Builders and hire yards need to move heavy or long loads, such as stone, beams and crated plant, over soft ground and through doorways where a truck or loader can't go. They want a battery-powered tracked carrier, steered by radio from a handset, with a flat deck that one person can turn by hand and lock in line with the machine either way round. A maker of site equipment will sell about 120 a year. It is a middle-priced product: cost matters, but a carrier that stands idle costs its owner more.

It works outdoors in rain and mud, is lashed down for transport, and must be towable with a dead battery. The stop button, the key or loss of radio must stop it, even with one fault in the stop circuit. It charges from a 230 V socket through a standard IEC C13 cord. Owners' attachments have pairs of 25 mm square bars, 476 mm apart, which slide 300 mm into either end of the deck.

| Need | Target or limit |
|---|---|
| Payload, spread evenly or on two bearers at the deck's ends | 2,000 kg |
| Battery supply; rated drive power | 24 V; 4 kW |
| Top speed on the level | at least 3 km/h |
| Slope, laden: climb and hold | 1 in 3 |
| Turn on the spot, laden | on dry concrete |
| Stop, laden, down that slope | within 1 s |
| Mean ground pressure, laden | at most 60 kPa |
| Ground clearance | at least 80 mm |
| Width; length, deck locked | at most 860; 1,700 mm |
| Deck height; deck area | at most 550 mm; at least 1,250 x 700 mm |
| Push to turn the laden deck on the level | at most 200 N |
| Machine mass | at most 750 kg |
| Laden range on the level; recharge | at least 3 km; at most 6 h |
| Weather protection | IP44 |

**Design reasoning**

**What the ground asks of the tracks**

I plan for a machine of 600 kg, so 2,600 kg laden, or 25.5 kN. Rolling resistance on site ground I take as 8%.

Ground pressure sets the track. Two tracks 230 mm wide with 1,080 mm on the ground give 25,500 / (2 x 0.23 x 1.08) = 51 kPa. A 180 mm track of the same length gives 66 kPa and fails.

Turning sets the length. With a friction of 0.9 and tracks 550 mm apart, each track must pull 0.9 x 25,500 x 1,080 / (4 x 550) = 11.3 kN. At the sprocket's 160 mm pitch radius, with rolling added, that is 1,975 N m. A machine built out to the 1,700 mm limit could put about 1,300 mm on the ground, but would need some 2,340 N m. I keep 1,080 mm.

The 1 in 3 slope needs (8.07 + 1.94 kN) / 2 x 0.160 m = about 800 N m a side.

**Two drives in a 300 mm hull**

The hull between the tracks is 300 mm wide, which takes batteries 260 mm wide and leaves 10 mm to each track. Chains from motors further forward would free the width, but they need guards and adjustment in the mud. So each sprocket sits on a bought planetary track drive with its motor in line behind it.

The two motors then share 420 mm. A housed 2 kW motor with a brake is commonly longer than half of that, so I build each motor round a frameless kit with a flat brake and a ring encoder. Each is 208 mm long, and about 4 mm is left between them.

The gearing is 120.3:1 at 92%:

- **Rated:** 8 N m gives 885 N m, against 800 on the slope.
- **Peak:** 22 N m gives 2,430 N m, against 1,975 in the turn.
- **Speed:** 7,000 rpm gives 58 rpm at the sprocket, and 1.008 m a turn makes 3.5 km/h.
- **Holding:** the 12 N m brake gives 1,440 N m, against 650 from gravity on the slope.

The drive's main bearings lie from 34 to 86 mm off the frame. The sprocket's middle is at 59 mm, so the track pulls between them. To tow a dead machine, the centre plug comes out of the drive's cover and the sun shaft is drawn. That also frees the track from its brake, so the machine must be chocked first. With the chocks out nothing holds it on a slope, so it must be towed on a rigid bar, coupled before the shafts are drawn. Its pin drops into a plate on the hull's rear wall, below the fans, where it leaves the drives' plugs free. The wall is only 5 mm sheet, so the plate is 15 mm thick and reaches across to both hull sides. Pulling the laden machine up the slope bends it with 10 kN x 294 mm / 4 = 735 N m, or 142 MPa beside the hole.

**Carrying the weight into the tracks**

Five rollers a side run on the track's guide lugs. Rocking over a kerb at 1.5 g can put a whole side, 19 kN, on one roller. Notched saddle strips take that load straight from the axle, and the M10 bolt only keeps the axle from dropping out. Rollers are turned from C45 and hardened on flange and treads. Each has two taper roller bearings behind lip seals.

In the reversing track of a spot turn, the pull runs round the idler: 2 x 12.3 = 24.6 kN. The idler slides between square rails, and an M16 screw holds it at 24.6 kN / 157 mm2 = 157 MPa. A recoil spring would absorb a stone caught in the track, but it takes length and cost. I leave it out, so shocks are harder. What they put on the screw, the idler's bearings and the frame is still open; if the sum shows too much, the spring must go in.

The frame's top flange must be slotted for the idler disc. The slot ends in a half round, yet I estimate 340 MPa there, close to the yield of S355. This is the frame's weak spot. A margin of 4% on an estimate doesn't show that it holds: the 5 mm doubler round the slot must be thickened, and yield and fatigue worked out again, before release.

**A deck that one person can turn**

A centre pin with sliding pads is cheap. At a friction of 0.15 and a radius of 0.27 m it resists with about 790 N m, a push of over 1,100 N at the deck's end. A four-point ball ring at 0.006 resists with 32 N m, or 46 N plus seal drag. The ring wins.

It is 648 mm across and overhangs both tracks, so height is tight. The hull's top is at 389 mm. Packer, base, ring, seat, ribs and sheet bring the deck to 495 mm.

A plain 25 mm plate deck would weigh 1.4 x 0.78 x 0.025 x 7,850 = 214 kg, about twice a ribbed one, and with the modelled mass of the other pieces take the machine past 750 kg. I fold a 5 mm tray and weld four 15 mm ribs along it. The ribs must thin to 27 mm over the lock's forks. There 6 mm plates between them close the deck to a box. One tonne at each end gives 9.81 kN x 0.374 m = 3.7 kN m. Over 26.5 mm between sheet and plates that is 138 kN, or 55 MPa across 419 x 6 mm, before stress peaks.

**Holding the deck in a sudden stop**

A sprung 18 mm rod slides into one of two forks, half a turn apart. I estimate 22 kN on it when a laden spot turn is stopped at once. From the guide's end to the middle of the engaged length is 10.5 mm, so a 14 mm rod would bend at 22,000 x 10.5 / 269 = 860 MPa, which leaves even quenched and tempered 42CrMo4 little reserve. At 18 mm, in the same steel, bending is 22,000 x 10.5 / 573 = 403 MPa.

**Batteries under a turntable**

The turntable covers the middle of the hull. Lifting it off to reach the batteries would need a crane. Instead, two 12.8 V, 150 Ah lithium iron phosphate batteries stand on a tray bolted up from below. With the machine on blocks the tray comes down on a jack, still wired, because its cables hang in loops. The price is clearance: 96 mm under the tray and 89 mm under its bolt heads.

**Heat, cables and the stop circuit**

At rated power I expect 650 W of loss. Two fans in the rear wall blow over the motors and the controllers' finned base. At 110 m3/h the air warms by about 18 K and leaves through side louvres.

Heavy cables are 50 mm2. They and the signal cables pass the bulkheads through slit rubber plates. No cable crosses the turntable.

The stop button and the receiver each work two channels into a safety relay. A single key contact could stick and leave both channels live, so the key switch has two: one feeds both channels, the other stands in the second channel. If either sticks, the other still opens a channel. The second could stick unnoticed, so it is checked at each service. Either channel takes the torque off and closes the brakes. The main contactor opens 1.5 s later, so the battery still holds the supply while the motors run down.

**Making 120 a year**

Pressing dies and castings don't pay at this volume. Hull, frames and deck are laser-cut S235 and S355, folded and welded, then powder coated. Welding distorts them, so the two ring seats, the packer's face and the drive bores are machined afterwards. Sprockets are cut from 450 HB wear plate. Motor housings are turned from aluminium. Tracks, drives, ring, bearings and most electrics are bought.

**Building and servicing it**

The weldments come first, then idlers and rollers. Each motor is run on the bench, bolted to its gearbox and pushed in from outside through the 160 mm bore. The battery tray, electrics and hatches follow. The turntable goes on complete, and its base screws are reached from above with the deck turned a quarter. Last come the tracks and the covers over their tension screws. The ring's inner bolts come one by one over a tube through the hull, so they can be checked on the finished machine.

**Check against the brief**

- **Payload:** to be tested. I estimate 255 MPa at most in the deck over a 1.5 g kerb.
- **Supply and power:** met, 25.6 V and 2 x 2 kW.
- **Speed:** met, 3.5 km/h.
- **Slope:** holding is met, 1,440 against 650 N m. So is climbing, with 800 of the rated 885 N m, on the assumed rolling resistance; a heavier machine or softer ground eats into that. Above 885 N m the motors can climb only for short spells.
- **Spot turn:** met at 81% of peak torque, for short spells only; how long the motors stand it isn't shown, and needs their maker's time limit at that torque.
- **Stop on the slope:** estimated 0.6 s, to be tested.
- **Single fault in the stop circuit:** the two channels cover the stop button, the radio and, with its two contacts, the key; to be tested.
- **Ground pressure:** met, 51 kPa.
- **Clearance:** met, 89 mm at the bolt heads.
- **Width and length:** met, 780 and 1,473 mm; 1,509 mm with the lock pulled. The turning deck's corners sweep an 801 mm radius.
- **Deck:** met, 495 mm high and 1,400 x 780 mm.
- **Attachment bars:** met for bars with broken corners once the end plugs are pulled, by four sockets of 26 mm bore, 316 mm deep. Sharp-edged bars don't go in, as the bore's corners are rounded by 2 mm: the sockets need a squarer or wider bore, unless the buyer confirms that no owner has such bars.
- **Push on the deck:** to be tested for seal drag.
- **Mass:** planned at 600 kg, but the modelled pieces add up to about 670 kg. That is within 750 kg, yet makes the laden machine 3% heavier, so the loads above must be corrected; to be weighed.
- **Range:** 3 km takes 2,040 N x 3,000 m = 1.7 kWh at the tracks, from 3.5 kWh stored, as charging ends at 90%; to be tested.
- **Recharge:** met, 3.8 kWh x 0.9 / 1.02 kW = 3.4 h. The C14 inlet behind the panel's door takes the C13 cord.
- **Weather:** louvres are rated IP44 or better; the whole hull is to be tested.
- **Towing and lashing:** drawing both sun shafts frees the tracks, and a rigid bar pulls at the plate on the rear wall. Four eyes at the sides take straps. The eyes' strength, and the rear wall's under the tow bar's pull, are to be tested.
- **Cost:** not costed.

The machine has no obstacle sensors, so the operator must keep it in sight. Someone behind a tall load can still be hit, so the handset's levers spring back to stop, and the horn beeps from half a second before the tracks start until they stop. The receiver switches the horn and holds back the first move for that half second; only turning the key off silences it sooner. That delay isn't in the receiver's specification yet, and must be added to it. Whether horn and levers are enough without sensors is still to be asked of the buyer.

The handset and the tow bar come with the machine and are not in the model.

design.py (build123d, millimetres) builds the pieces and their assembly, and ends with product, the parts list, where each made piece names the folder of its shop programs. Its other words: bodies: what moves as one, the first standing still; joins: how the copies of a body hold; joints: a tree, each at 0 in the pose drawn; after: joints that move first; holds_by: the pair that keeps a setting, or hand, or load; stops: copies that meet at the end of a range; couples: gears, screws, belts and cables; followers: pushed along until they touch; rolls: how it runs on the floor; springs: their two ends; cables: drawn only; order: each copy with the way it comes from, and how far; show: about six seconds of the product at work; along: threaded on before the wire is fixed; carries: the load of its use; yearly: how many are made in a year; spec: the ratings, loads, sizes and flows of such a product; turn: leaves its place by turning; drives: what moves each axis; tools: tool points with their payload. Part 1 of 5:

FILE: design.py
"""Radio-controlled electric tracked carrier for 2,000 kg, with a hand-turned deck.

x runs across the machine (the left track is at +x), y along it (the control panel is at -y), z up.
"""

import math

from build123d import *


SIDES = (-1, 1)  # right and left, or front and rear
CLEAR = {3: 3.4, 4: 4.5, 5: 5.5, 6: 6.6, 8: 9, 10: 11}  # clearance holes for screws
THREAD_PITCH = {3: 0.5, 4: 0.7, 5: 0.8, 6: 1, 8: 1.25, 10: 1.5, 16: 2}
WASHER = {5: (5.3, 10, 1), 6: (6.4, 12, 1.6), 8: (8.4, 16, 1.6), 10: (10.5, 20, 2)}  # ISO 7089: bore, outside, thickness
WEDGE = {8: (8.7, 13.5, 2.5), 10: (10.7, 16.6, 2.5)}  # wedge-lock washer pairs
SPLIT = {3: (3.1, 5.6, 1), 6: (6.1, 9.9, 1.6), 8: (8.1, 12.7, 2), 10: (10.2, 16, 2.5)}  # DIN 7980 spring washers
WELD_NUT = {5: (10, 4, 7), 8: (14, 6.5, 10.5)}  # DIN 929: across flats, height, hole
SEAT_GRIP = 0.02  # interference of a bearing or pin in its bore
SHAFT_GRIP = 0.01  # oversize of a turning shaft under a bearing
AXLE_SLIP = 0.01  # comes off a standing axle under a bearing, g6
PILOT_PLAY = 0.04  # comes off a spigot
HUB_SLIP = 0.03  # comes off a shaft under a keyed or bonded hub
LEAD_IN = 0.5
CENTRE_DEEP = 4  # 60 degree centre hole in the end of a shaft
GASKET_T, GASKET_GAP = 3, 2  # sponge as cut and as squeezed
GASKET_SPACER = (5.3, 8, GASKET_GAP)  # lies in the sponge at each screw
SPONGE_T, SPONGE_GAP = 6, 4  # thick sponge as cut and as squeezed
CORNER_GAP = 0.3  # between two folded flanges, welded shut; the weld beads are left out

# Rubber track 230 x 48 x 66, and the wheels that it runs round
TRACK_W, PITCH, LINKS = 230, 48, 66
TRACK_X = 275
TREAD_R, BELT_OUT, BELT_EDGE, BELT_IN, LUG_R = 186, 166, 162, 150, 121  # radii round a wheel
BLOCK_PHASE, LUG_PHASE = -3, 17  # first tread block and first core bar behind the idler's top
GROOVE_W, RIDGE_R, RIDGE_L, MEMBRANE_R = 28, 174, 18, 172  # the tread's middle groove: a ridge over each core bar, a slit membrane over each pocket
SEAM_R, SHOULDER_GROOVES = 156, (-3, 4, 11, 18)  # the mould's seam round each edge, and the grooves in a block's shoulder
CROSS_SEAMS, CROSS_SEAM, BELT_ROUND = (203, 299, 965, 1061), (1.2, 0.8), 2.5  # seams across the inner face, from the sprocket along the lower run; their width and depth
LUG_FOOT, LUG_BLEND = 52, 8  # the guide lugs blend into the belt
TEETH = 21
PITCH_R = TEETH * PITCH / (2 * math.pi)
WHEELBASE = (LINKS - TEETH) * PITCH / 2
AXLE_Z = TREAD_R
DRIVE_Y = 548
IDLER_Y = DRIVE_Y - WHEELBASE

# Hull
HULL_X, HULL_Y, HULL_LOW, HULL_HIGH, HULL_T = 150, 648, 100, 383, 6
HULL_IN = HULL_X - HULL_T
FLOOR_Z, FLOOR_T, FLOOR_BEND = 105, 5, 5
FLOOR_TOP = FLOOR_Z + FLOOR_T
RAMP_Y, RAMP_ANGLE = -585, 15  # the floor rises to the panel
DRAINS, DRAIN_D = [(0, -375), (0, 400)], 12  # in the front and the rear bay
TOP_X, TOP_T, TOP_CORNER = 192, 6, 10
TOP_Z = HULL_HIGH + TOP_T
HATCH_W, HATCH_L, HATCH_Y = 270, 184, 532  # openings in the top plate
BULKHEAD_Y, BULKHEAD_T = 345, 6
WINDOW_W, WINDOW_H, WINDOW_R, WINDOW_Z = 250, 40, 8, 345  # cable way in a bulkhead
COVER_T, COVER_IN = 3, 417
COVER_SCREWS = [(s * x, y) for s in SIDES for x, y in ((77, 638), (180, 638), (180, 509), (180, 428), (77, 428))]
CROSS_W, CROSS_H, CROSS_WALL, CROSS_R, CROSS_Z = 60, 120, 5, 10, 200
CROSS_YS = (-BULKHEAD_Y, 0, 330)
TUNNEL_D, TUNNEL_WALL, TUNNEL_HOLE, TUNNEL_BOSS = 170, 4, 150, 184  # the boss on the hull's side leaves room for the weld
BEARER, BEARER_Y = (30, 20), 268  # bars under the hull's top, where the slewing ring's race crosses it
TOW_PLATE, TOW_T, TOW_Z, TOW_HOLE = (82, 15, 60), 15, 118, (25, 58)  # reach, depth at the hull's sides and width of the nose; the hole for the tow bar's pin and its distance from the rear wall

# Battery tray: with the machine on blocks it is unbolted and let down on a jack, the batteries on it and still wired
BELLY, BELLY_WAY, BELLY_R = (284, 496, 5), (266, 420), 8  # the tray, and the opening in the floor that it shuts
BELLY_SCREWS, BELLY_SPACER = [(x, end * 232) for end in SIDES for x in (-100, 0, 100)], (8.4, 12, SPONGE_GAP)
BELLY_BAR, BELLY_BAR_X, BELLY_DRAIN = (30, 10, 400), 90, (52, 190)  # two bars stiffen the tray and carry the batteries
BELLY_TOP = FLOOR_Z - SPONGE_GAP

# Cooling: air comes in through the rear wall, runs ahead over the motors and through the fins, and leaves by a vent in each side of the hull
FAN_A, FAN_T, FAN_X, FAN_Z, FAN_HOLE, FAN_SCREWS = 120, 25, 68, 225, 114, (105, 105)
VENT, VENT_AT, VENT_SCREWS = (72, 144), (410, 232), (60, 168)  # the two vents are as large as the two fans
LOUVRE_T, LOUVRE_SEAT, BAFFLE = 14, 6, (25, 3)

# Control panel; places on it are (x, z)
PANEL_Y, PANEL_T, PANEL_RETURN, PANEL_LOW, PANEL_NOTCH = -660, 3, 18, 124, 129.2
GUARD_L, GUARD_W, GUARD_H, GUARD_WALL, GUARD_R = 266, 50, 20, 2, 4
LAMP_X, LAMP_Z, LAMP_L, LAMP_H, LAMP_SCREWS, LAMP_BASE = 87, 362, 88, 27, 74, 4
LAMP_GASKET_T, LAMP_GAP = 1.2, 1  # as sold and as squeezed
STOP_AT, KEY_AT, SWITCH_HOLE = (-75, 309), (-100, 260), 22.3  # IEC 60947-5-1 panel holes
LEGEND_D, LEGEND_T, STOP_BEZEL, STOP_TRAVEL, SWITCH_DEEP = 60, 1, 4, 4, 45
METER_AT, METER_D, METER_DEEP, METER_PLATE, METER_PLATE_T, METER_SCREWS = (-71, 197), 52, 42, (104, 82), 2, (86, 66)
METER_HOLE = 66  # clears the meter's nut
DIAL_D, DIAL_T, DIAL_Z, DIAL_WINDOW, WINDOW_UP = 54, 1, 3.2, (32, 23), 2
DOOR_AT, DOOR_W, DOOR_H, DOOR_T, DOOR_LAP = (59, 248), 142, 180, 3, 12
DOOR_GAP, DOOR_SEAL_W, DOOR_SEAL_IN = 2.2, 4, 2  # soft EPDM sponge, 25 kPa at this squeeze: 30 N at the latch
DOOR_Y = PANEL_Y - DOOR_GAP - DOOR_T
HINGE_D, HINGE_L, HINGE_ZS = 10, 40, (180, 300)
HINGE_X = DOOR_AT[0] + DOOR_W / 2 + HINGE_D / 2 + 0.1
LATCH_X, LATCH_D, LATCH_FLAT = 26, 16, 13.5
BOX_W, BOX_H, BOX_DEEP, BOX_T = 140, 170, 50, 2  # closed recess behind the door
INLET_AT, INLET_CUT, EARTH_AT = (0, -8), (27.5, 20), (-45, 20)  # IEC 60320 C14 inlet and earth screw in the recess
ISOLATOR_AT, ISOLATOR_SHAFT, ISOLATOR_HOLE, ISOLATOR_DEEP = (70, 310), 12, 16, 12  # the battery isolator's key, behind the door

# Track frame; places on its plates are (y, z)
FRAME_OUT, OUTER_T, OUTER_BEND, INNER_T = 340, 6, 8, 10
FRAME_GAP = 2 * (FRAME_OUT - OUTER_T - TRACK_X)
FRAME_IN = TRACK_X - FRAME_GAP / 2
FRAME_LOW, FRAME_HIGH, FRAME_NOSE, FRAME_TAIL = 80, 283, -598, 362
CHIN, BROW = (74, 40), (23, 23)  # corners cut off the nose
IDLER_SLOT, IDLER_SLOT_Y = 30, -351  # it ends in a half round
SPARE_HOLES, SPARE_D, SPARE_SINK = [(102, 96), (-91, 96)], 9, 14
ACCESS_AT, ACCESS_COVER, ACCESS_T, ACCESS_SCREWS = (5, 202), (126, 98), 4, 76
ACCESS_WINDOW, ACCESS_TAB = (110, 86), 22  # a spanner swings 50 degrees on the tensioner; two tabs carry the cover's nuts
EYE_T, EYE_Y, EYE_Z, EYE_OUT, EYE_SLOT = 10, -80, 184, 42, (46, 24)
LUG_ARCH, LUG_ARCH_R = (98, 45), 10  # in the end plate's lower edge: the guide lugs pass through it when a kerb lifts the track
DOUBLER, DOUBLER_T, DOUBLER_Y = (102, 205), 5, -545
SKID, SKID_Y, SKID_ROUND, SKID_SCREWS, SKID_BORE = (94, 140, AXLE_Z + LUG_R - FRAME_HIGH), -15, 6, 50, (14, 16)
SKID_SLEEVE = (6.4, 10, SKID[2] - SKID_BORE[1])  # keeps the screw from crushing the plastic
BOSS_R, DRIVE_SEAM = 125, 390  # the drive plate, and where it is butt welded to the inner plate

# Rollers
ROLLER_YS, ROLLER_D = (300, 150, 0, -150, -290), 70
ROLLER_Z = AXLE_Z - LUG_R + ROLLER_D / 2
ROLLER_L, ROLLER_FLANGE, ROLLER_BORE = 98, (94, 16, 22), 46  # flange: diameter, width at rim and root
B6204, B7016 = (20, 47, 14), (80, 125, 22)  # ISO 15 bearings
B30205, B30306 = (25, 52, 16.25, 15, 13), (30, 72, 20.75, 19, 16)  # ISO 355 taper roller bearings: bore, outside, width in all, of the cone, of the cup
TAPER_ANGLES = 13, 10  # of a cup's raceway and of a cone's
SHIM_25, SHIM_30 = (25, 35, 1), (30, 42, 1)  # DIN 988, behind each cone; chosen to leave 0.05 of end play at most
ROLLER_SPAN, ROLLER_SEAL = 78, (25, 52, 7)  # over both bearings, which stand back to back; a greased lip seal shuts each end
SADDLE, SADDLE_Y, SADDLE_PLAY = (650, 45, 6), 5, 0.2  # strip inside each frame plate, whose notches bear on the axles' ends
ROLLER_SHIM = (10.5, 25, 1)  # chosen at assembly to fill the welded frame
ROLLER_AXLE_L = FRAME_GAP - ROLLER_SHIM[2]
CLIP_25, CLIP_30 = (23.9, 1.3, 1.2), (28.6, 1.6, 1.5)  # DIN 471: groove, its width, ring

# Idler and its tensioner
IDLER_T, IDLER_PCD, IDLER_SCREWS, IDLER_WINDOW, IDLER_WINDOW_PCD = 20, 115, 6, 60, 200
HUB_D, HUB_PLAY, HUB_L, HUB_FLANGE, HUB_BORE = 95, 0.1, 84, (134, 12), 64
IDLER_SPAN, IDLER_SEAL = 62, (30, 72, 8)  # over both bearings, which stand back to back; a greased lip seal shuts each end
SLIDE_H, SLIDE_T, SLIDE_L, SLIDE_NOSE, SLIDE_PLAY, STUB_D = 60, 15, 160, 35, 0.75, 25
SLIDE_IN = FRAME_GAP / 2 - SLIDE_PLAY - SLIDE_T
RAIL, RAIL_Y = (15, 15, 315), -590  # they run back to the socket plate, and stiffen the frame's nose against the idler's side load
BRIDGE_T, BRIDGE_SCREWS, BRIDGE_SCREW_DEEP = 15, 36, 20
PUSH_A, PUSH_WALL, PUSH_R, PAD_A, PAD_T = 50, 4, 8, 46, 15
TENSION_Y, TENSION_T, SOCKET_Y, SOCKET_T, WEB_LOW = -70, 20, RAIL_Y + RAIL[2], 10, 150  # cross plates in the frame
TENSION_TRAVEL, TENSION_BOLT_L, TENSION_NUT = 55, 110, (24, 14.8)
NUT_TRAVEL = TENSION_BOLT_L - TENSION_TRAVEL - TENSION_T - TENSION_NUT[1]
PAD_Y = TENSION_Y - TENSION_TRAVEL
PUSH_L = PAD_Y - PAD_T - (IDLER_Y + SLIDE_L + BRIDGE_T)

# Planetary final drive; z runs outward from the inner frame plate
DRIVE_PILOT, PILOT_L, DRIVE_FLANGE, DRIVE_PCD, DRIVE_SCREWS = 160, 6, (240, 12), 220, 8
DRIVE_TILT = 67.5  # the motor's leads lie this far ahead of upright
CASE_D, CASE_END, CASE_FLANGE, CASE_SEAT = 160, 169, (200, 14), 162
SPROCKET_T, SPROCKET_PCD, SPROCKET_TIP = 20, 180, 168
SPROCKET_Z = TRACK_X - SPROCKET_T / 2 - FRAME_IN
SPROCKET_TURN = math.degrees(((LUG_PHASE + PITCH / 2 - WHEELBASE) % PITCH + PITCH) / PITCH_R)  # a tooth in a pocket
LID_D, LID_Z, PLUG_R, PLUG_D = 144, 156, 54, 18
STAGES, MODULE, RING_TEETH = ("Fast", "Mid", "Slow"), 1.25, 102
SUN_TEETH, PLANETS, STAGE_Z, STAGE_W, CARRIER_T = (24, 24, 30), (3, 3, 4), (148, 131, 97), (6, 10, 26), (4, 5)
PLANET_TEETH = [(RING_TEETH - z) // 2 for z in SUN_TEETH]
ORBIT = [MODULE * (RING_TEETH + z) / 4 for z in SUN_TEETH]
PLANET_PIN, BEARING_ZS = (14, 16, 20), (34, 64)
COUPLING_D, COUPLING_Z, COUPLING_L, COUPLING_DEEP = 30, 4, 46, 28  # on the motor's shaft
QUILL_D, QUILL_FLATS = 10.8, (9, 11)  # the sun shaft, and its hexagons in the coupling and in the fast sun
RATIO = math.prod(1 + RING_TEETH / z for z in SUN_TEETH) - 1

# Motor; z runs inward from the final drive
MOTOR_D, MOTOR_L, MOTOR_WALL, SPIGOT = 136, 130, 22, (46, 8)
MOTOR_FLANGE, MOTOR_PCD, MOTOR_SCREWS, MOTOR_SCREW_DEEP = (156, 10), 146, 6, 12  # the finished motor is bolted on from outside
SEAL, SEAL_SHOULDER, SEAL_LEAD_IN = (19, 35, 7), (24, 1.5), (17, 2)  # it goes in last, from outside, over a cone on the shaft: shoulder's bore and thickness, cone's tip and length
WEEP_D, WEEP_Z = 6, 4  # oil that passes the seal runs out ahead of the bearing; on either side of the machine one of the two holes points down
O_RING, O_GROOVE, O_RING_Z = (43, 2), 2.6, -4.5  # on the spigot, squeezed by a quarter
WAVE, WAVE_HIGH, FLOAT_PLAY = (39.2, 46.6, 0.6), 2.2, 0.02  # 90 N holds the rotor on the front shoulder; both bearings slide into their seats
STATOR_D, STATOR_BORE, STACK_Z, STACK_L, ROTOR_BORE, AIR_GAP = 115, 70.6, 36, 75, 40, 0.6
WINDING_D, WINDING_END, WINDING_ROOM = 108, 12, 111
STATOR_GRIP = 0.18  # the housing is shrunk on at 150 C, and grips until both are at 155 C
STATOR_PIN, STATOR_GROOVE, STATOR_PIN_TURN = (4, 14), 4, 195  # a pin in the stack's groove clocks it
LEAD_R, LEAD_ANGLES, LEAD_HOLE, FLUTE_DEEP = 57, (-25.5, -8.5, 8.5, 25.5), 10, 18  # three phases and the thermistor leave along the axis, within the housing's diameter
SHIELD_T, SHIELD_SPIGOT, SHIELD_PLAY, SHIELD_PCD, SHIELD_SCREWS, SHIELD_SINK, RELIEF_D = 15, 4, 0.1, 124, 4, 9.2, 40
RETAINER_L, RETAINER_X = MOTOR_L - STACK_Z - STACK_L - 0.2, 45  # the shield's skirt keeps the stack on its shoulder; it is cut away at the leads
BRAKE_D, BRAKE_L, BRAKE_PCD, BRAKE_BORE, BRAKE_DISC, BRAKE_PLATE = 103, 42.8, 90, 19, 7, 6
BRAKE_Z = MOTOR_L + SHIELD_T
BRAKE_LEAD = 36  # height of the coil's lead
ENCODER_PLATE_D, ENCODER_PLATE_T, ENCODER_D, ENCODER_BORE, ENCODER_H = BRAKE_D, 4, 40.7, 15, 16
ENCODER_Z = BRAKE_Z + BRAKE_L + ENCODER_PLATE_T
READER, READER_X, READER_SINK = (25, 35, 10), ENCODER_D / 2 + 0.5, 4.6
READER_SCREWS = [(READER_X + 17, s * 14) for s in SIDES]
SHAFT_NOSE, SHAFT_STUB, SHAFT_BODY, SHAFT_COLLAR = (-36, -PILOT_L - COUPLING_Z), 14, 26, (46, 6)
SUN_KEY, BRAKE_KEY = (5, 20, 3, -23), (6, 14, 3.5, BRAKE_Z + 10)  # DIN 6885: width, length, depth, place
MOTOR_TOP_RPM, MOTOR_TORQUE, MOTOR_PEAK, EFFICIENCY = 7000, 8, 22, 0.92

# Turntable
BASE_D, BASE_T, BASE_Y = 646, 15, 415
BASE_BORE = 320  # lightens the base
BASE_BOLT_XS, BASE_BOLT_Y, BASE_BAR = (-128, -100, 100, 128), 402, (30, 15)  # into a bar under the hull's top; in the open once the deck is turned a quarter
BASE_BOLTS = [(x, end * BASE_BOLT_Y) for end in SIDES for x in BASE_BOLT_XS]
PACKER_SHEET, PACKER_T, PACKER_OPENING = 3, 2, (288, 500)  # the packer as cut, and as faced on the welded hull
BASE_Z = TOP_Z + PACKER_T
BASE_TOP = BASE_Z + BASE_T
RING_OUT, RING_IN, RING_H, RING_FLANGE, RING_RACE = 648, 434, 56, 12, 544  # flanged slewing ring, size 650
RING_OUT_PCD, RING_OUT_BOLTS, RING_IN_PCD, RING_IN_BOLTS = 620, 10, 462, 12
RING_SINK, RING_LAND, RING_PLAY = 3, 63, 0.1  # the ring's seat, milled into the welded base; its rim centres the ring
RING_Z = BASE_TOP - RING_SINK
RING_WAY, RING_WAY_D, WAY_TUBE = (0, RING_IN_PCD / 2), 28, (35, 2)  # a tube through the hull drains the ring, and leads a socket to each inner bolt as the deck is turned
SEAT_T, SEAT_OUT, SEAT_IN, SEAT_SINK, SEAT_LAND = 10, 616, 410, 2, 57  # a groove is milled in the welded deck; its inner wall centres the ring
SEAT_DRAINS, SEAT_DRAIN_D = [(0, -292), (292, 0), (0, 292), (-292, 0)], 8
FORK_Y, FORK_T, FORK_W, FORK_OVER, FORK_UNDER = 338, 20, 90, 3, 2.5
FORK_LAND, FORK_RAMP, FORK_RAMP_H = 28, 18, 20  # ramps of 30 degrees on each side of the slot

# Deck
DECK_W, DECK_L, DECK_Z, SKIRT, SKIRT_ROUND, DECK_T, DECK_BEND = 780, 1400, 495, 66, 6, 5, 5
NOTCH_Y, NOTCH_W, NOTCH_H = 245, 36, 27
SOCKET_X, SOCKET_Z, SOCKET_A, SOCKET_WALL, SOCKET_R = 238, 458, 30, 2, 4
RIB_T, LONG_RIB_T, RIB_DEEP, CROSS_RIB_Y, SEAT_RIB_Y, RIB_CORNER, RIB_PLAY = 8, 15, 47, 380, 160, 7, 0.5
RIB_WAIST, FORK_SWEEP, RIB_RUN_OUT, RIB_BLEND = 27, (326, 356), 26, 40  # the long ribs' depth over the lock forks, between these radii; all welds are dressed flush there
RIB_TAPER_Y, RIB_TIP, CROSS_RIB_DEEP = 450, 25, SKIRT - DECK_T
GUIDE_SLOT, GUIDE_SLOT_Y = 27.3, 324  # in the middle flanges, for the lock; its guide lies on both edges and is welded to them
NOTCH_BAR, NOTCH_BAR_TIP, NOTCH_BAR_FOOT = (150, 28, 15), 8, 70  # bridges each notch inside the skirt
RIB_X = SOCKET_X - SOCKET_A / 2 - LONG_RIB_T / 2
RIB_XS = [RIB_X * k / 3 for k in (-3, -1, 1, 3)]
RIB_SHALLOW = DECK_Z - DECK_T - (RING_Z + RING_H + SEAT_T)
FLANGE_T, FLANGE_Y = RIB_WAIST - RIB_SHALLOW, CROSS_RIB_Y - RIB_T / 2  # plates between the ribs close the waist to a box
SOCKET_L = DECK_L / 2 - CROSS_RIB_Y - RIB_T / 2

# Deck lock
LOCK_Z, ROD_D, ROD_HOLE = 458, 18, 19
GUIDE_D, GUIDE_WALL, GUIDE_L = 29, 5, 24  # bears the rod close to the fork
BRACKET_W, BRACKET_H, BRACKET_OUT, BRACKET_T, PARK_DEEP = 68, 36, 38, 4, 6
HANDLE_H, HANDLE_L, HANDLE_T, DISC_D, DISC_T = 67, 31, 5, 30, 4
HANDLE_Y = -DECK_L / 2 - BRACKET_T - DISC_T
ROD_Y, ROD_L, LOCK_TRAVEL = HANDLE_Y - 9, 382, 36
SPRING_D, SPRING_WIRE, SPRING_COILS, SPRING_FREE, SPRING_L = 24, 1.8, 14, 120, 92
SLEEVE_D, SLEEVE_WALL, COLLAR_L, COLLAR_BORE, PIN_D = 32, 3, 16, 18.1, 4
COLLAR_Y = -DECK_L / 2 + DECK_T + SPRING_L

# Electrics in the hull
LEDGE_A, LEDGE_T, LEDGE_L, TRAY_Z = 30, 5, 150, 289
TRAY, TRAY_SCREWS = (264, 160, 6), (246, 110)
TRAY_TOP = TRAY_Z + TRAY[2]
CONTROL_Y, SPREADER_Y = -522, 536  # middles of the two trays
FINS, FIN_PITCH, FIN_T, FIN_H = 22, 9, 2.5, 25  # under the heat spreader
BATTERY, BATTERY_Y, POST_X, POST_H, BMS_X = (260, 168, 215), -40, 100, 7, 60  # BCI group 24
BATTERY_YS = [BATTERY_Y + s * BATTERY[1] / 2 for s in SIDES]
BATTERY_Z = BELLY_TOP + BELLY_BAR[1]
POST_Z = BATTERY_Z + BATTERY[2] + POST_H
STRAP_W, STRAP_T, STRAP_FOOT, STRAP_SCREWS = 60, 3, 32, (32, 380)
BATTERY_RAIL, BATTERY_RAIL_Z = (12, 20, 300), 200
CHARGER, CHARGER_Y, CHARGER_SCREWS, FOOT_T = (170, 160, 80), -500, (188, 90), 4
CONTROLLER, CONTROLLER_X, CONTROLLER_SCREWS = (112, 150, 43), 58, (98, 136)
PHASE_POSTS, PLUS_POST, MINUS_POST = [(x, -58) for x in (-20, 0, 20)], (42, -15), (-42, 20)
CONTROLLER_POST_Z = TRAY_TOP + CONTROLLER[2] + POST_H
BAR_W, BAR_T, BAR_SPAN = 20, 4, 2 * CONTROLLER_X
STUD_SPAN, GEAR, GEAR_X, GEAR_SCREWS = 51, (81, 44), ISOLATOR_AT[0], [(-34.5, 16), (34.5, -16)]  # studs, case and screws of isolator, fuse block and contactor
ISOLATOR_Y, FUSE_Y, CONTACTOR_Y = (CONTROL_Y - 56 + k * STUD_SPAN for k in range(3))
STUD_XS = [GEAR_X + s * STUD_SPAN / 2 for s in SIDES]
COIL = (42, 36, 36)  # the contactor's coil
BIG_LUG, PHASE_LUG, RING_LUG = (8, 18, 3.5, 14, 40), (6, 12, 2.5, 9, 27), (8, 15, 1, 8, 30)  # screw, palm, thickness, barrel, length
SUPPLY_LUG, EARTH_LUG, TOOTHED_T = (8, 14, 0.8, 5, 24), (5, 9, 0.8, 5, 20), 0.6
RECEIVER, RECEIVER_X, RECEIVER_SCREWS = (50, 100, 34), -5, 114  # hangs under the control tray
RELAY, RELAY_AT, RELAY_SCREWS, RELAY_SOCKETS = (76, 70, 23), (70, 25), 84, 30  # the safety relay hangs beside the receiver
AERIAL_AT, HORN_AT, HORN_DEEP = (-70, 358), (70, 358), 25  # on the rear wall
BOARD, BOARD_CORNER, BOARD_X, BOARD_LIFT = (160, 100, 1.6), 3, -66, 8
BOARD_HOLES = [(x, s * 20) for x in (-72, 0, 72) for s in SIDES]
BOARD_TOP = TRAY_TOP + BOARD_LIFT + BOARD[2]
PLUG_PITCH, PLUG_H, PLUG_ROW = 5.08, 22, 38
PLUGS = {  # poles and place on the board, whose x runs toward the rear
    "right lamp": (2, -68, PLUG_ROW), "key": (4, -46, PLUG_ROW), "horn": (2, -14, PLUG_ROW), "left drive": (5, 14, PLUG_ROW), "right drive": (5, 50, PLUG_ROW),
    "stop A": (2, -38, 8), "stop B": (2, -38, -8), "battery": (4, 16, 0), "charger": (5, 50, 0),
    "left lamp": (2, -70, -PLUG_ROW), "meter": (4, -49, -PLUG_ROW), "supply": (2, -28, -PLUG_ROW), "coil": (4, -9, -PLUG_ROW), "relays": (5, 18, -PLUG_ROW), "receiver": (5, 50, -PLUG_ROW),
    "safety in": (5, 22, -PLUG_ROW / 2), "safety out": (5, 52, -PLUG_ROW / 2),
}
POWER_Z, LOOM_Z = POST_Z + BIG_LUG[3] / 2 + 0.2, 357  # heights at which heavy and light cables run
LANES = {  # x, z and diameter of each cable in the front (-1) and the rear (1) bulkhead
    -1: {"aerial": (-120, LOOM_Z, 3), "left drive": (-112, LOOM_Z, 6), "right drive": (-100, LOOM_Z, 6), "horn": (-88, LOOM_Z, 4), "BMS": (-54, LOOM_Z, 5), "supply": (-42, LOOM_Z, 3.5),
         "charger": (-4, LOOM_Z, 6.5), "battery": (13, POWER_Z, 13), "plus": (STUD_XS[1], POWER_Z, 13)},
    1: {"minus": (-POST_X, POWER_Z, 13), "aerial": (-86, LOOM_Z, 3), "right drive": (-68, LOOM_Z, 6), "left drive": (68, LOOM_Z, 6), "horn": (86, LOOM_Z, 4), "plus": (POST_X, POWER_Z, 13)},
}
CLIP_D, CLIP_OUT, CLIP_LEG, CLIP_SCREW, CLIP_Y, CLIP_Z = 13, 17.6, 1.6, 14, 195, 354  # P-clips keep the cables on the walls, clear of the batteries' posts
SLACK_Z, HEAVY_SLACK_Z = 260, 200  # each lead to the batteries hangs in a loop down to here, so that the tray can drop 260
BUNDLE = {"plus": (0, 0), "right drive": (0, 3.3), "left drive": (0, -3.3), "horn": (4.2, 0), "aerial": (-3.6, 0)}  # x and z of each cable in its clip

UP = (Align.CENTER, Align.CENTER, Align.MIN)
DOWN = (Align.CENTER, Align.CENTER, Align.MAX)
FROM_FOOT = (Align.CENTER, Align.MIN)
FROM_HEAD = (Align.CENTER, Align.MAX)
FROM_LEFT = (Align.MIN, Align.CENTER)


def polar(radius, angle):
    return radius * math.cos(math.radians(angle)), radius * math.sin(math.radians(angle))


def bolt_circle(diameter, count, start=0):
    return [polar(diameter / 2, start + 360 * k / count) for k in range(count)]


def corners(size, middle=(0, 0)):
    return [(middle[0] + a * size[0] / 2, middle[1] + b * size[1] / 2) for a in SIDES for b in SIDES]


def strip(middle_line, thickness, radius):
    """Section of a folded sheet, from its middle line and the inner bend radius."""
    with BuildSketch() as section:
        with BuildLine():
            FilletPolyline(*middle_line, radius=radius + thickness / 2)
        trace(line_width=thickness)
    return section.sketch


def half_section(*points):
    """Half section of a round piece about z, from (radius, z) corners."""
    with BuildSketch(Plane.XZ) as section:
        Polygon(*points, align=None)
    return section.sketch


def rims(part, *places):
    """The circular edges about z at the given (diameter, z)."""
    return [e for e in part.edges().filter_by(GeomType.CIRCLE) if any(abs(2 * e.radius - d) < 0.1 and (e.arc_center - Vector(0, 0, z)).length < 0.01 for d, z in places)]


def ring(bore, outside, height):
    with BuildPart() as piece:
        Cylinder(outside / 2, height, align=UP)
        Hole(bore / 2)
    return piece.part


def box_tube(width, height, wall, radius, length):
    with BuildPart() as tube:
        with BuildSketch():
            RectangleRounded(width, height, radius)
            RectangleRounded(width - 2 * wall, height - 2 * wall, radius - wall, mode=Mode.SUBTRACT)
        extrude(amount=length)
    return tube.part


def cross_bar(section):
    """A flat bar from one side of the hull to the other."""
    with BuildPart() as bar:
        Box(*section, 2 * HULL_IN)
    return bar.part


def skirt(side, depth, thickness, bend):
    """A folded flange along y, about the axis of its bend; it widens through the bend to meet the next flange."""
    with BuildPart() as relief:
        for turn in range(-15, 91, 15):
            with BuildSketch(Plane.YZ.rotated((0, turn, 0))):
                with Locations((side / 2 + bend * turn / 90, bend - 1)):
                    Rectangle(3 * thickness, thickness + 2, align=(Align.MIN, Align.MIN))
        loft()
        mirror(about=Plane.XZ)
    with BuildPart() as flange:
        with BuildSketch(Plane.XZ):
            Circle(bend + thickness)
            Circle(bend, mode=Mode.SUBTRACT)
            Rectangle(depth, depth, align=(Align.MIN, Align.MIN), mode=Mode.INTERSECT)
            with Locations((bend, 0)):
                Rectangle(thickness, depth - bend - thickness, align=(Align.MIN, Align.MAX))
        extrude(amount=side / 2 + bend - CORNER_GAP, both=True)
        add(relief.part, mode=Mode.SUBTRACT)
    return flange.part


# ---------------------------------------------------------------- hull

def make_hull_side():
    rise = (RAMP_Y + HULL_Y) * math.tan(math.radians(RAMP_ANGLE))
    with BuildPart() as side:
        with BuildSketch() as outline:
            Polygon((-HULL_Y, HULL_LOW + rise), (RAMP_Y, HULL_LOW), (HULL_Y, HULL_LOW), (HULL_Y, HULL_HIGH), (-HULL_Y, HULL_HIGH), align=None)
            fillet(outline.vertices().group_by(Axis.Y)[0], 10)
            with Locations((DRIVE_Y, AXLE_Z)):
                Circle(TUNNEL_BOSS / 2)
                Circle(TUNNEL_HOLE / 2, mode=Mode.SUBTRACT)
            with Locations(VENT_AT):
                RectangleRounded(*VENT, 5, mode=Mode.SUBTRACT)
        extrude(amount=HULL_T)
        with Locations(*corners(VENT_SCREWS, VENT_AT)):
            Hole(4 / 2)
        with Locations(*[(end * CLIP_Y, CLIP_Z - CLIP_SCREW) for end in SIDES]):
            Hole(5 / 2)
    return side.part


def make_hull_floor():
    middle, tail = FLOOR_T / 2, HULL_Y - FLOOR_T / 2
    nose = PANEL_Y + PANEL_T + middle * math.sin(math.radians(RAMP_ANGLE))
    rise = (RAMP_Y - nose) * math.tan(math.radians(RAMP_ANGLE))
    with BuildPart() as floor:
        with BuildSketch(Plane.YZ):
            add(strip([(nose, middle + rise), (RAMP_Y, middle), (tail, middle), (tail, HULL_HIGH - FLOOR_Z)], FLOOR_T, FLOOR_BEND))
        extrude(amount=HULL_IN, both=True)
        with Locations(*DRAINS):
            Hole(DRAIN_D / 2)
        with Locations(*corners(CHARGER_SCREWS, (0, CHARGER_Y))):
            Hole(5 / 2)
        with BuildSketch():
            with Locations((0, BATTERY_Y)):
                RectangleRounded(*BELLY_WAY, BELLY_R)
                with Locations(*BELLY_SCREWS):
                    Circle(WELD_NUT[8][2] / 2)
            with Locations(RING_WAY):
                Circle(RING_WAY_D / 2)
        extrude(amount=FLOOR_T, mode=Mode.SUBTRACT)
        with BuildSketch(Plane.XZ.offset(-HULL_Y).shift_origin((0, HULL_Y, -FLOOR_Z))):
            with Locations(AERIAL_AT):
                Circle(12.5 / 2)
            with Locations(HORN_AT):
                Circle(SWITCH_HOLE / 2)
            with Locations((-FAN_X, FAN_Z), (FAN_X, FAN_Z)):
                Circle(FAN_HOLE / 2)
                with Locations(*corners(FAN_SCREWS)):
                    Circle(4 / 2)
        extrude(amount=FLOOR_T, mode=Mode.SUBTRACT)
    return floor.part


def make_hull_top():
    with BuildPart() as top:
        with BuildSketch():
            RectangleRounded(2 * TOP_X, 2 * HULL_Y, TOP_CORNER)
            with Locations((0, -HATCH_Y), (0, HATCH_Y)):
                RectangleRounded(HATCH_W, HATCH_L, TOP_CORNER, mode=Mode.SUBTRACT)
        extrude(amount=TOP_T)
        with Locations(*[(x, end * y) for end in SIDES for x, y in COVER_SCREWS]):
            Hole(5 / 2)
        with Locations(*BASE_BOLTS):
            Hole(CLEAR[10] / 2)
        with Locations(RING_WAY):
            Hole(RING_WAY_D / 2)
    return top.part


def make_access_tube():
    return ring(WAY_TUBE[0] - 2 * WAY_TUBE[1], WAY_TUBE[0], HULL_HIGH - FLOOR_TOP)


def make_battery_tray():
    with BuildPart() as tray:
        with BuildSketch():
            RectangleRounded(*BELLY[:2], BELLY_R)
        extrude(amount=BELLY[2])
        with Locations(*BELLY_SCREWS):
            Hole(CLEAR[8] / 2)
        with Locations(*corners(STRAP_SCREWS)):
            Hole(5 / 2)
        with Locations(BELLY_DRAIN):
            Hole(DRAIN_D / 2)
    return tray.part


def make_battery_bearer():
    with BuildPart() as bar:
        Box(*BELLY_BAR)
    return bar.part


def make_belly_gasket():
    with BuildPart() as gasket:
        with BuildSketch():
            RectangleRounded(*BELLY[:2], BELLY_R)
            RectangleRounded(*BELLY_WAY, BELLY_R, mode=Mode.SUBTRACT)
        extrude(amount=SPONGE_T)
        with Locations(*BELLY_SCREWS):
            Hole(BELLY_SPACER[1] / 2 + 0.25)
    return gasket.part


def make_bulkhead():
    with BuildPart() as bulkhead:
        with BuildSketch() as outline:
            Rectangle(2 * HULL_IN, HULL_HIGH - FLOOR_TOP, align=FROM_FOOT)
            chamfer(outline.vertices().group_by(Axis.Y)[0], 10)  # clears the floor's seam
            with Locations((0, WINDOW_Z - FLOOR_TOP)):
                RectangleRounded(WINDOW_W, WINDOW_H, WINDOW_R, mode=Mode.SUBTRACT)
        extrude(amount=BULKHEAD_T)
    return bulkhead.part


def make_base_bar():
    with BuildPart() as bar:
        add(cross_bar(BASE_BAR))
        with Locations(*[Location((0, 0, x), (90, 0, 0)) for x in BASE_BOLT_XS]):
            Hole(10 / 2)
    return bar.part


def make_ring_bearer():
    return cross_bar(BEARER)


def make_air_baffle():
    """Shuts the gap between the heat spreader and the rear wall."""
    return cross_bar(BAFFLE)


def make_tow_plate():
    """Lies across the hull's rear edge; y = 0 is the rear wall's outside."""
    reach, foot, nose = TOW_PLATE
    with BuildPart() as plate:
        with BuildSketch() as outline:
            Polygon((-HULL_X, 0), (HULL_X, 0), (HULL_X, foot), (nose / 2, reach), (-nose / 2, reach), (-HULL_X, foot), align=None)
            fillet(outline.vertices().group_by(Axis.Y)[-1], 20)
            with Locations((0, TOW_HOLE[1])):
                Circle(TOW_HOLE[0] / 2, mode=Mode.SUBTRACT)
        extrude(amount=TOW_T)
    return plate.part


def make_cross_member():
    return box_tube(CROSS_W, CROSS_H, CROSS_WALL, CROSS_R, FRAME_IN - INNER_T - HULL_X)


def make_motor_tunnel():
    return ring(TUNNEL_D - 2 * TUNNEL_WALL, TUNNEL_D, FRAME_IN - INNER_T - HULL_X)


def make_guard_ledge():
    return box_tube(GUARD_W, GUARD_H, GUARD_WALL, GUARD_R, GUARD_L)


def make_front_panel():
    """The face lies on z = 0 and looks along +z; y is the height over the floor. The top return laps over the side returns, which stand on the floor's ramp."""
    edge = 2 * PANEL_T
    half, top, fall = HULL_IN - edge, HULL_HIGH - edge, (PANEL_RETURN - edge) * math.tan(math.radians(RAMP_ANGLE))
    side_return, top_return = (skirt(side, PANEL_RETURN, PANEL_T, PANEL_T) for side in (top, 2 * half))
    with BuildPart() as panel:
        with Locations((0, top / 2, -edge)), PolarLocations(half, 2):
            add(side_return)
        with BuildSketch(Plane.YZ):
            Polygon((-edge, 0), (-edge, -PANEL_RETURN), (PANEL_NOTCH - fall, -PANEL_RETURN), (PANEL_NOTCH, -edge), (PANEL_NOTCH, 0), align=None)
        extrude(amount=HULL_X, both=True, mode=Mode.SUBTRACT)
        with Locations((0, PANEL_LOW)):
            Box(2 * half, top - PANEL_LOW, PANEL_T, align=(Align.CENTER, Align.MIN, Align.MAX))
        with Locations(Location((0, top, -edge), (0, 0, 90))):
            add(top_return)
        with Locations((0, HULL_HIGH, -edge)):
            Box(2 * HULL_IN, PANEL_T, PANEL_RETURN - edge, align=(Align.CENTER, Align.MAX, Align.MAX))
        with BuildSketch():
            with Locations(DOOR_AT):
                RectangleRounded(DOOR_W - 2 * DOOR_LAP, DOOR_H - 2 * DOOR_LAP, 6)
            with Locations(STOP_AT, KEY_AT):
                Circle(SWITCH_HOLE / 2)
            with Locations(KEY_AT):
                Rectangle(3.2, 13, align=FROM_FOOT)  # keeps the key switch from turning
            with Locations(METER_AT):
                Circle(METER_HOLE / 2)
            with Locations((-LAMP_X, LAMP_Z), (LAMP_X, LAMP_Z)):
                Circle(3)  # for the lamps' leads
        extrude(amount=-PANEL_T, mode=Mode.SUBTRACT)
        with Locations(*corners(METER_SCREWS, METER_AT)):
            Hole(WELD_NUT[5][2] / 2)
        with Locations(*[(a * LAMP_X + b * LAMP_SCREWS / 2, LAMP_Z) for a in SIDES for b in SIDES]):
            Hole(3 / 2)
    return panel.part


def make_socket_box():
    """Its back's outside lies on z = 0, and it opens toward +z."""
    middle, wall = BOX_T / 2, (BOX_H - BOX_T) / 2
    with BuildPart() as box:
        with BuildSketch(Plane.YZ):
            add(strip([(-wall, BOX_DEEP), (-wall, middle), (wall, middle), (wall, BOX_DEEP)], BOX_T, BOX_T))
        extrude(amount=BOX_W / 2, both=True)
        with BuildSketch():
            with Locations(INLET_AT):
                RectangleRounded(*INLET_CUT, 1.5)
        extrude(amount=BOX_T, mode=Mode.SUBTRACT)
        with Locations(EARTH_AT):
            Hole(CLEAR[5] / 2)
        with Locations((ISOLATOR_AT[0] - DOOR_AT[0], ISOLATOR_AT[1] - DOOR_AT[1])):
            Hole(ISOLATOR_HOLE / 2)
    return box.part


def make_box_end():
    """Closes a side of the socket box; y = 0 is the box's back."""
    with BuildPart() as end:
        with BuildSketch() as outline:
            Rectangle(BOX_H, BOX_DEEP, align=FROM_FOOT)
            fillet(outline.vertices().group_by(Axis.Y)[0], 2 * BOX_T)
        extrude(amount=BOX_T)
    return end.part


def make_door():
    with BuildPart() as door:
        with BuildSketch():
            RectangleRounded(DOOR_W, DOOR_H, 3)
        extrude(amount=DOOR_T)
        with BuildSketch():
            with Locations((LATCH_X - DOOR_AT[0], 0)):
                Circle(LATCH_D / 2 + 0.15)
                Rectangle(2 * LATCH_D, LATCH_FLAT + 0.3, mode=Mode.INTERSECT)
        extrude(amount=DOOR_T, mode=Mode.SUBTRACT)
    return door.part


def make_door_gasket():
    with BuildPart() as gasket:
        with BuildSketch():
            for land, mode in ((DOOR_SEAL_IN + DOOR_SEAL_W, Mode.ADD), (DOOR_SEAL_IN, Mode.SUBTRACT)):
                RectangleRounded(DOOR_W - 2 * (DOOR_LAP - land), DOOR_H - 2 * (DOOR_LAP - land), 6 + land, mode=mode)
        extrude(amount=GASKET_T)
    return gasket.part


def make_meter_plate():
    with BuildPart() as plate:
        with BuildSketch():
            RectangleRounded(*METER_PLATE, 3)
        extrude(amount=METER_PLATE_T)
        Hole(METER_D / 2 + 0.25)
        with Locations(*corners(METER_SCREWS)):
            Hole(CLEAR[5] / 2)
    return plate.part


def make_meter_gasket():
    with BuildPart() as gasket:
        with BuildSketch():
            RectangleRounded(*METER_PLATE, 3)
        extrude(amount=GASKET_T)
        Hole(METER_HOLE / 2)
        with Locations(*corners(METER_SCREWS)):
            Hole(GASKET_SPACER[1] / 2 + 0.25)
    return gasket.part


def cover_outline(hole):
    """A hatch cover and its screw holes, about the hatch's middle."""
    with BuildSketch() as outline:
        with Locations((0, COVER_IN - HATCH_Y)):
            RectangleRounded(2 * TOP_X, HULL_Y - COVER_IN, TOP_CORNER, align=FROM_FOOT)
        with Locations(*[(x, y - HATCH_Y) for x, y in COVER_SCREWS]):
            Circle(hole / 2, mode=Mode.SUBTRACT)
    return outline.sketch


def make_hatch_cover():
    with BuildPart() as cover:
        extrude(cover_outline(CLEAR[5]), COVER_T)
    return cover.part


def make_hatch_gasket():
    with BuildPart() as gasket:
        with BuildSketch():
            add(cover_outline(GASKET_SPACER[1] + 0.5))
            RectangleRounded(2 * TOP_X - 50, HATCH_L, TOP_CORNER, mode=Mode.SUBTRACT)
        extrude(amount=GASKET_T)
    return gasket.part


# ---------------------------------------------------------------- track frames

def frame_nose(top):
    """Corners of a side plate's front end, from the top down."""
    return [(FRAME_NOSE + BROW[0], top), (FRAME_NOSE, top - BROW[1]), (FRAME_NOSE, FRAME_LOW + CHIN[1]), (FRAME_NOSE + CHIN[0], FRAME_LOW)]


def make_inner_plate():
    with BuildPart() as plate:
        with BuildSketch():
            Polygon(*frame_nose(FRAME_HIGH), (DRIVE_SEAM, FRAME_LOW), (DRIVE_SEAM, FRAME_HIGH), align=None)
        extrude(amount=INNER_T)
        with Locations(*[(y, ROLLER_Z) for y in ROLLER_YS]):
            Hole(10 / 2)
    return plate.part


def make_drive_plate():
    """Continues the inner plate, about the final drive's axis."""
    with BuildPart() as plate:
        with BuildSketch() as outline:
            with Locations((0, FRAME_LOW - AXLE_Z)):
                Rectangle(DRIVE_Y - DRIVE_SEAM, FRAME_HIGH - FRAME_LOW, align=(Align.MAX, Align.MIN))
            Circle(BOSS_R)
            fillet(outline.vertices().filter_by_position(Axis.X, -BOSS_R, 0), 40)
        extrude(amount=INNER_T)
        Hole(DRIVE_PILOT / 2)
        chamfer(rims(plate, (DRIVE_PILOT, 0), (DRIVE_PILOT, INNER_T)), LEAD_IN)
        with Locations(*bolt_circle(DRIVE_PCD, DRIVE_SCREWS, DRIVE_TILT)):
            Hole(10 / 2)
    return plate.part


def make_right_outer_plate():
    """The outside lies on z = 0, and the top flange is folded toward +z."""
    web_top, middle, flange_nose = FRAME_HIGH - OUTER_T - OUTER_BEND, OUTER_T / 2, FRAME_NOSE + BROW[0]
    top, across = Plane.XZ.offset(-FRAME_HIGH), FRAME_OUT - TRACK_X
    with BuildPart() as plate:
        with BuildSketch():
            Polygon(*frame_nose(web_top), (FRAME_TAIL, FRAME_LOW), (FRAME_TAIL, web_top), align=None)
        extrude(amount=OUTER_T)
        with BuildSketch(Plane.YZ.offset(flange_nose)):
            add(strip([(web_top - 1, middle), (FRAME_HIGH - middle, middle), (FRAME_HIGH - middle, OUTER_T + FRAME_GAP)], OUTER_T, OUTER_BEND))
        extrude(amount=FRAME_TAIL - flange_nose)
        with BuildSketch(top):
            with Locations((IDLER_SLOT_Y, across)):
                SlotOverall(300, IDLER_SLOT, align=(Align.MAX, Align.CENTER))
        extrude(amount=OUTER_T, mode=Mode.SUBTRACT)
        with Locations(*[top * Pos(SKID_Y, across + s * SKID_SCREWS / 2) for s in SIDES]):
            Hole(6 / 2, OUTER_T)
        with BuildSketch() as window:
            with Locations(ACCESS_AT):
                Rectangle(*ACCESS_WINDOW)
                with GridLocations(0, ACCESS_SCREWS + ACCESS_TAB, 1, 2):
                    SlotCenterToCenter(ACCESS_TAB, ACCESS_TAB, rotation=90, mode=Mode.SUBTRACT)
            rows = window.vertices().group_by(Axis.Y)
            fillet(rows[0] + rows[-1], 4)
        extrude(amount=OUTER_T, mode=Mode.SUBTRACT)
        with Locations(*[(ACCESS_AT[0], ACCESS_AT[1] + s * ACCESS_SCREWS / 2) for s in SIDES]):
            Hole(WELD_NUT[8][2] / 2)
        with Locations(*[(y, ROLLER_Z) for y in ROLLER_YS]):
            Hole(CLEAR[10] / 2)
        with Locations(*[Location((y, z, 0), (180, 0, 0)) for y, z in SPARE_HOLES]):
            CounterSinkHole(SPARE_D / 2, SPARE_SINK / 2, counter_sink_angle=90)
    return plate.part


def make_left_outer_plate():
    with BuildPart() as plate:
        mirror(make_right_outer_plate(), about=Plane.XY)
    return plate.part


def make_end_plate():
    """Closes the frame's tail and carries the rear eye; x = 0 is the outer plate's outside, y = 0 the eye's middle."""
    low, high, lip, inside = FRAME_LOW - EYE_Z, FRAME_HIGH - EYE_Z, 5, FRAME_IN - FRAME_OUT
    with BuildPart() as plate:
        with BuildSketch() as outline:
            Polygon((inside, low), (lip, low), (lip, -80), (EYE_OUT, -19), (EYE_OUT, 19), (lip, 78), (lip, high), (inside, high), align=None)
            fillet(outline.vertices().group_by(Axis.X)[-1], 15)
            with Locations((20, 0)):
                SlotOverall(*EYE_SLOT, rotation=90, mode=Mode.SUBTRACT)
            with Locations((TRACK_X - FRAME_OUT, AXLE_Z - EYE_Z)):
                Circle(20, mode=Mode.SUBTRACT)  # the tension bolt goes in here
            with Locations((TRACK_X - FRAME_OUT, low)):
                RectangleRounded(LUG_ARCH[0], 2 * LUG_ARCH[1], LUG_ARCH_R, mode=Mode.SUBTRACT)
        extrude(amount=EYE_T)
    return plate.part


def make_lashing_eye():
    with BuildPart() as eye:
        with BuildSketch() as outline:
            Polygon((0, -49), (24, -49), (EYE_OUT, -17), (EYE_OUT, 17), (24, 49), (0, 49), align=None)
            fillet(outline.vertices().filter_by_position(Axis.X, 1, EYE_OUT + 1), 15)
            with Locations((19, 0)):
                SlotOverall(*EYE_SLOT, rotation=90, mode=Mode.SUBTRACT)
        extrude(amount=EYE_T)
    return eye.part

def make_idler_doubler():
    with BuildPart() as doubler:
        with BuildSketch():
            RectangleRounded(*DOUBLER, 5, align=FROM_FOOT)
            SlotOverall(2 * (IDLER_SLOT_Y - DOUBLER_Y), IDLER_SLOT, rotation=90, mode=Mode.SUBTRACT)
        extrude(amount=DOUBLER_T)
    return doubler.part


def web_outline():
    """A cross plate that fills the frame, about the idler's line."""
    with BuildSketch() as outline:
        with Locations((0, WEB_LOW - AXLE_Z)):
            Rectangle(FRAME_GAP, FRAME_HIGH - OUTER_T - WEB_LOW, align=FROM_FOOT)
        chamfer(outline.vertices().group_by(Axis.Y)[-1], 10)
    return outline.sketch


def make_tension_plate():
    with BuildPart() as plate:
        extrude(web_outline(), TENSION_T)
        Hole(16 / 2)
    return plate.part


def make_socket_plate():
    with BuildPart() as plate:
        with BuildSketch():
            add(web_outline())
            RectangleRounded(PUSH_A + 2, PUSH_A + 2, 5, mode=Mode.SUBTRACT)
        extrude(amount=SOCKET_T)
    return plate.part


def make_slide_rail():
    with BuildPart() as rail:
        Box(*RAIL, align=UP)
    return rail.part


def make_roller_saddle():
    """The machine's weight goes through these notches into the roller axles; the bolts only keep the axles from dropping out."""
    with BuildPart() as saddle:
        with BuildSketch():
            with Locations((SADDLE_Y, FRAME_LOW)):
                Rectangle(*SADDLE[:2], align=FROM_FOOT)
            with Locations(*[(y, FRAME_LOW - SADDLE_PLAY) for y in ROLLER_YS]):
                SlotCenterToCenter(2 * (ROLLER_Z - FRAME_LOW), B30205[0] + 2 * SADDLE_PLAY, rotation=90, mode=Mode.SUBTRACT)
        extrude(amount=SADDLE[2])
        with Locations(*SPARE_HOLES):
            Hole(SPARE_D / 2 + 1)
    return saddle.part


def make_tension_cover():
    with BuildPart() as cover:
        with BuildSketch():
            RectangleRounded(*ACCESS_COVER, 5)
        extrude(amount=ACCESS_T)
        with GridLocations(0, ACCESS_SCREWS, 1, 2):
            Hole(CLEAR[8] / 2)
    return cover.part


def make_track_skid():
    with BuildPart() as skid:
        Box(*SKID, align=UP)
        fillet(skid.edges().filter_by(Axis.X).group_by(Axis.Z)[-1], SKID_ROUND)
        with Locations((0, 0, SKID[2])), GridLocations(SKID_SCREWS, 0, 2, 1):
            CounterBoreHole(SKID_SLEEVE[1] / 2 + 0.25, SKID_BORE[0] / 2, SKID_BORE[1])
    return skid.part


# ---------------------------------------------------------------- running gear

def make_roller():
    half, seat, (flange, rim, root) = ROLLER_L / 2, B30205[1] - SEAT_GRIP, ROLLER_FLANGE
    shoulder = ROLLER_SPAN / 2 - B30205[2]
    with BuildPart() as roller:
        revolve(half_section((ROLLER_BORE / 2, 0), (flange / 2, 0), (flange / 2, rim / 2 - 1), (flange / 2 - 1, rim / 2), (ROLLER_D / 2, root / 2), (ROLLER_D / 2, half), (seat / 2, half), (seat / 2, shoulder), (ROLLER_BORE / 2, shoulder)), Axis.Z)
        chamfer(rims(roller, (ROLLER_D, half)), 1)
        chamfer(rims(roller, (seat, half)), LEAD_IN)
        mirror(about=Plane.XY)
    return roller.part


def make_roller_axle():
    half, clip, (groove, width, _) = ROLLER_AXLE_L / 2, ROLLER_SPAN / 2 + SHIM_25[2], CLIP_25
    with BuildPart() as axle:
        Cylinder((B30205[0] - AXLE_SLIP) / 2, ROLLER_AXLE_L)
        chamfer(rims(axle, (B30205[0], -half), (B30205[0], half)), LEAD_IN)
        with Locations((0, 0, clip), (0, 0, -clip - width)):
            add(ring(groove, B30205[1], width), mode=Mode.SUBTRACT)
        Hole(CLEAR[10] / 2)
    return axle.part


def make_idler_disc():
    with BuildPart() as disc:
        Cylinder(BELT_IN, IDLER_T, align=UP)
        Hole(HUB_D / 2)
        chamfer(rims(disc, (HUB_D, IDLER_T)), LEAD_IN)
        with Locations(*bolt_circle(IDLER_PCD, IDLER_SCREWS)):
            Hole(CLEAR[8] / 2)
        with Locations(*bolt_circle(IDLER_WINDOW_PCD, IDLER_SCREWS, 30)):
            Hole(IDLER_WINDOW / 2)  # lightens the disc
    return disc.part


def make_idler_hub():
    half, body, seat, (flange, thick) = HUB_L / 2, HUB_D - HUB_PLAY, B30306[1] - SEAT_GRIP, HUB_FLANGE
    shoulder = IDLER_SPAN / 2 - B30306[2]
    with BuildPart() as hub:
        Cylinder(body / 2, HUB_L)
        with Locations((0, 0, IDLER_T / 2)):
            Cylinder(flange / 2, thick, align=UP)
        Hole(HUB_BORE / 2)
        with Locations((0, 0, shoulder), (0, 0, -half)):
            Cylinder(seat / 2, half - shoulder, align=UP, mode=Mode.SUBTRACT)
        chamfer(rims(hub, *[(d, s * half) for d in (body, seat) for s in SIDES], (flange, IDLER_T / 2), (flange, IDLER_T / 2 + thick)), LEAD_IN)
        with Locations(*bolt_circle(IDLER_PCD, IDLER_SCREWS)):
            Hole(8 / 2)
    return hub.part


def centre_hole():
    with BuildPart() as hole:
        Cone(0, CENTRE_DEEP * math.tan(math.radians(30)), CENTRE_DEEP, align=DOWN)
    return hole.part


def make_idler_axle():
    half, clip, (groove, width, _) = SLIDE_IN + SLIDE_T - LEAD_IN, IDLER_SPAN / 2 + SHIM_30[2], CLIP_30
    with BuildPart() as axle:
        Cylinder((B30306[0] - AXLE_SLIP) / 2, 2 * SLIDE_IN)
        Cylinder((STUB_D + 2 * SEAT_GRIP) / 2, 2 * half)
        chamfer(rims(axle, *[(d, s * z) for d, z in ((B30306[0], SLIDE_IN), (STUB_D, half)) for s in SIDES]), LEAD_IN)
        with Locations((0, 0, clip), (0, 0, -clip - width)):
            add(ring(groove, B30306[1], width), mode=Mode.SUBTRACT)
        with Locations((0, 0, half)):
            add(centre_hole(), mode=Mode.SUBTRACT)
    return axle.part


def make_slide_block():
    with BuildPart() as block:
        with BuildSketch() as outline:
            with Locations((-SLIDE_NOSE, 0)):
                Rectangle(SLIDE_NOSE + SLIDE_L, SLIDE_H, align=FROM_LEFT)
            chamfer(outline.vertices().group_by(Axis.X)[0], 10)
        extrude(amount=SLIDE_T)
        Hole(STUB_D / 2)
        with Locations(*[Location((SLIDE_L, s * BRIDGE_SCREWS / 2, SLIDE_T / 2), (0, 90, 0)) for s in SIDES]):
            Hole(8 / 2, BRIDGE_SCREW_DEEP)
    return block.part


def make_yoke_bridge():
    with BuildPart() as bridge:
        with BuildSketch() as outline:
            Rectangle(2 * (SLIDE_IN + SLIDE_T), SLIDE_H)
            chamfer(outline.vertices(), 2)
        extrude(amount=BRIDGE_T)
        Hole(16 / 2)  # vents the push tube
        with Locations(*corners((2 * SLIDE_IN + SLIDE_T, BRIDGE_SCREWS))):
            Hole(CLEAR[8] / 2)
    return bridge.part


def make_push_tube():
    return box_tube(PUSH_A, PUSH_A, PUSH_WALL, PUSH_R, PUSH_L)


def make_push_pad():
    with BuildPart() as pad:
        with BuildSketch():
            RectangleRounded(PAD_A, PAD_A, 6)
        extrude(amount=PAD_T)
    return pad.part


def make_sprocket():
    with BuildPart() as sprocket:
        with BuildSketch() as outline:
            Circle(BELT_IN)
            with PolarLocations(0, TEETH):
                Polygon((BELT_IN - 3, -10), (SPROCKET_TIP, -5), (SPROCKET_TIP, 5), (BELT_IN - 3, 10), align=None)  # reaches past the cord line, between two core bars
            fillet(outline.vertices(), 3)
        extrude(amount=SPROCKET_T)
        Hole(CASE_SEAT / 2)
        chamfer(rims(sprocket, (CASE_SEAT, 0)), LEAD_IN)
        with Locations(*bolt_circle(SPROCKET_PCD, DRIVE_SCREWS)):
            Hole(CLEAR[10] / 2)
    return sprocket.part


# ---------------------------------------------------------------- motor

def make_motor_housing():
    spigot, seat, bore = SPIGOT[0] - PILOT_PLAY, B6204[1] + FLOAT_PLAY, STATOR_D - STATOR_GRIP
    with BuildPart() as housing:
        Cylinder(MOTOR_D / 2, MOTOR_L, align=UP)
        Cylinder(MOTOR_FLANGE[0] / 2, MOTOR_FLANGE[1], align=UP)
        Cylinder(spigot / 2, SPIGOT[1], align=DOWN)
        with Locations((0, 0, MOTOR_L)):
            for diameter, floor in ((bore, STACK_Z), (WINDING_ROOM, MOTOR_WALL), (seat, MOTOR_WALL - B6204[2]), (RELIEF_D, SEAL[2] + SEAL_SHOULDER[1] - SPIGOT[1])):
                Cylinder(diameter / 2, MOTOR_L - floor, align=DOWN, mode=Mode.SUBTRACT)
        with Locations(Location((0, 0, -SPIGOT[1]), (180, 0, 0))):
            CounterBoreHole(SEAL_SHOULDER[0] / 2, SEAL[1] / 2, SEAL[2])
        chamfer(rims(housing, (spigot, -SPIGOT[1]), (SEAL[1], -SPIGOT[1]), (MOTOR_FLANGE[0], 0), MOTOR_FLANGE, (MOTOR_D, MOTOR_L), (bore, MOTOR_L), (seat, MOTOR_WALL)), LEAD_IN)
        with Locations((0, 0, O_RING_Z - O_GROOVE / 2)):
            add(ring(O_RING[0], MOTOR_D, O_GROOVE), mode=Mode.SUBTRACT)
        with Locations(*motor_screw_places()):
            Hole(CLEAR[5] / 2)
        with Locations(*[Rot(0, 0, s * (180 - DRIVE_TILT)) * Location((MOTOR_FLANGE[0] / 2, 0, WEEP_Z), (0, 90, 0)) for s in SIDES]):
            Hole(WEEP_D / 2, (MOTOR_FLANGE[0] - SEAL[1]) / 2)
        with Locations((0, 0, MOTOR_L)), Locations(*bolt_circle(SHIELD_PCD, SHIELD_SCREWS, 45)):
            Hole(4 / 2, 13)
        with Locations((0, 0, MOTOR_L)), Locations(*lead_places()):
            Hole(LEAD_HOLE / 2, FLUTE_DEEP)
        with Locations(stator_pin_place()):
            Hole(STATOR_PIN[0] / 2, STATOR_PIN[1])
    return housing.part


def motor_screw_places():
    return bolt_circle(MOTOR_PCD, MOTOR_SCREWS, 30)


def lead_places():
    return [polar(LEAD_R, angle) for angle in LEAD_ANGLES]
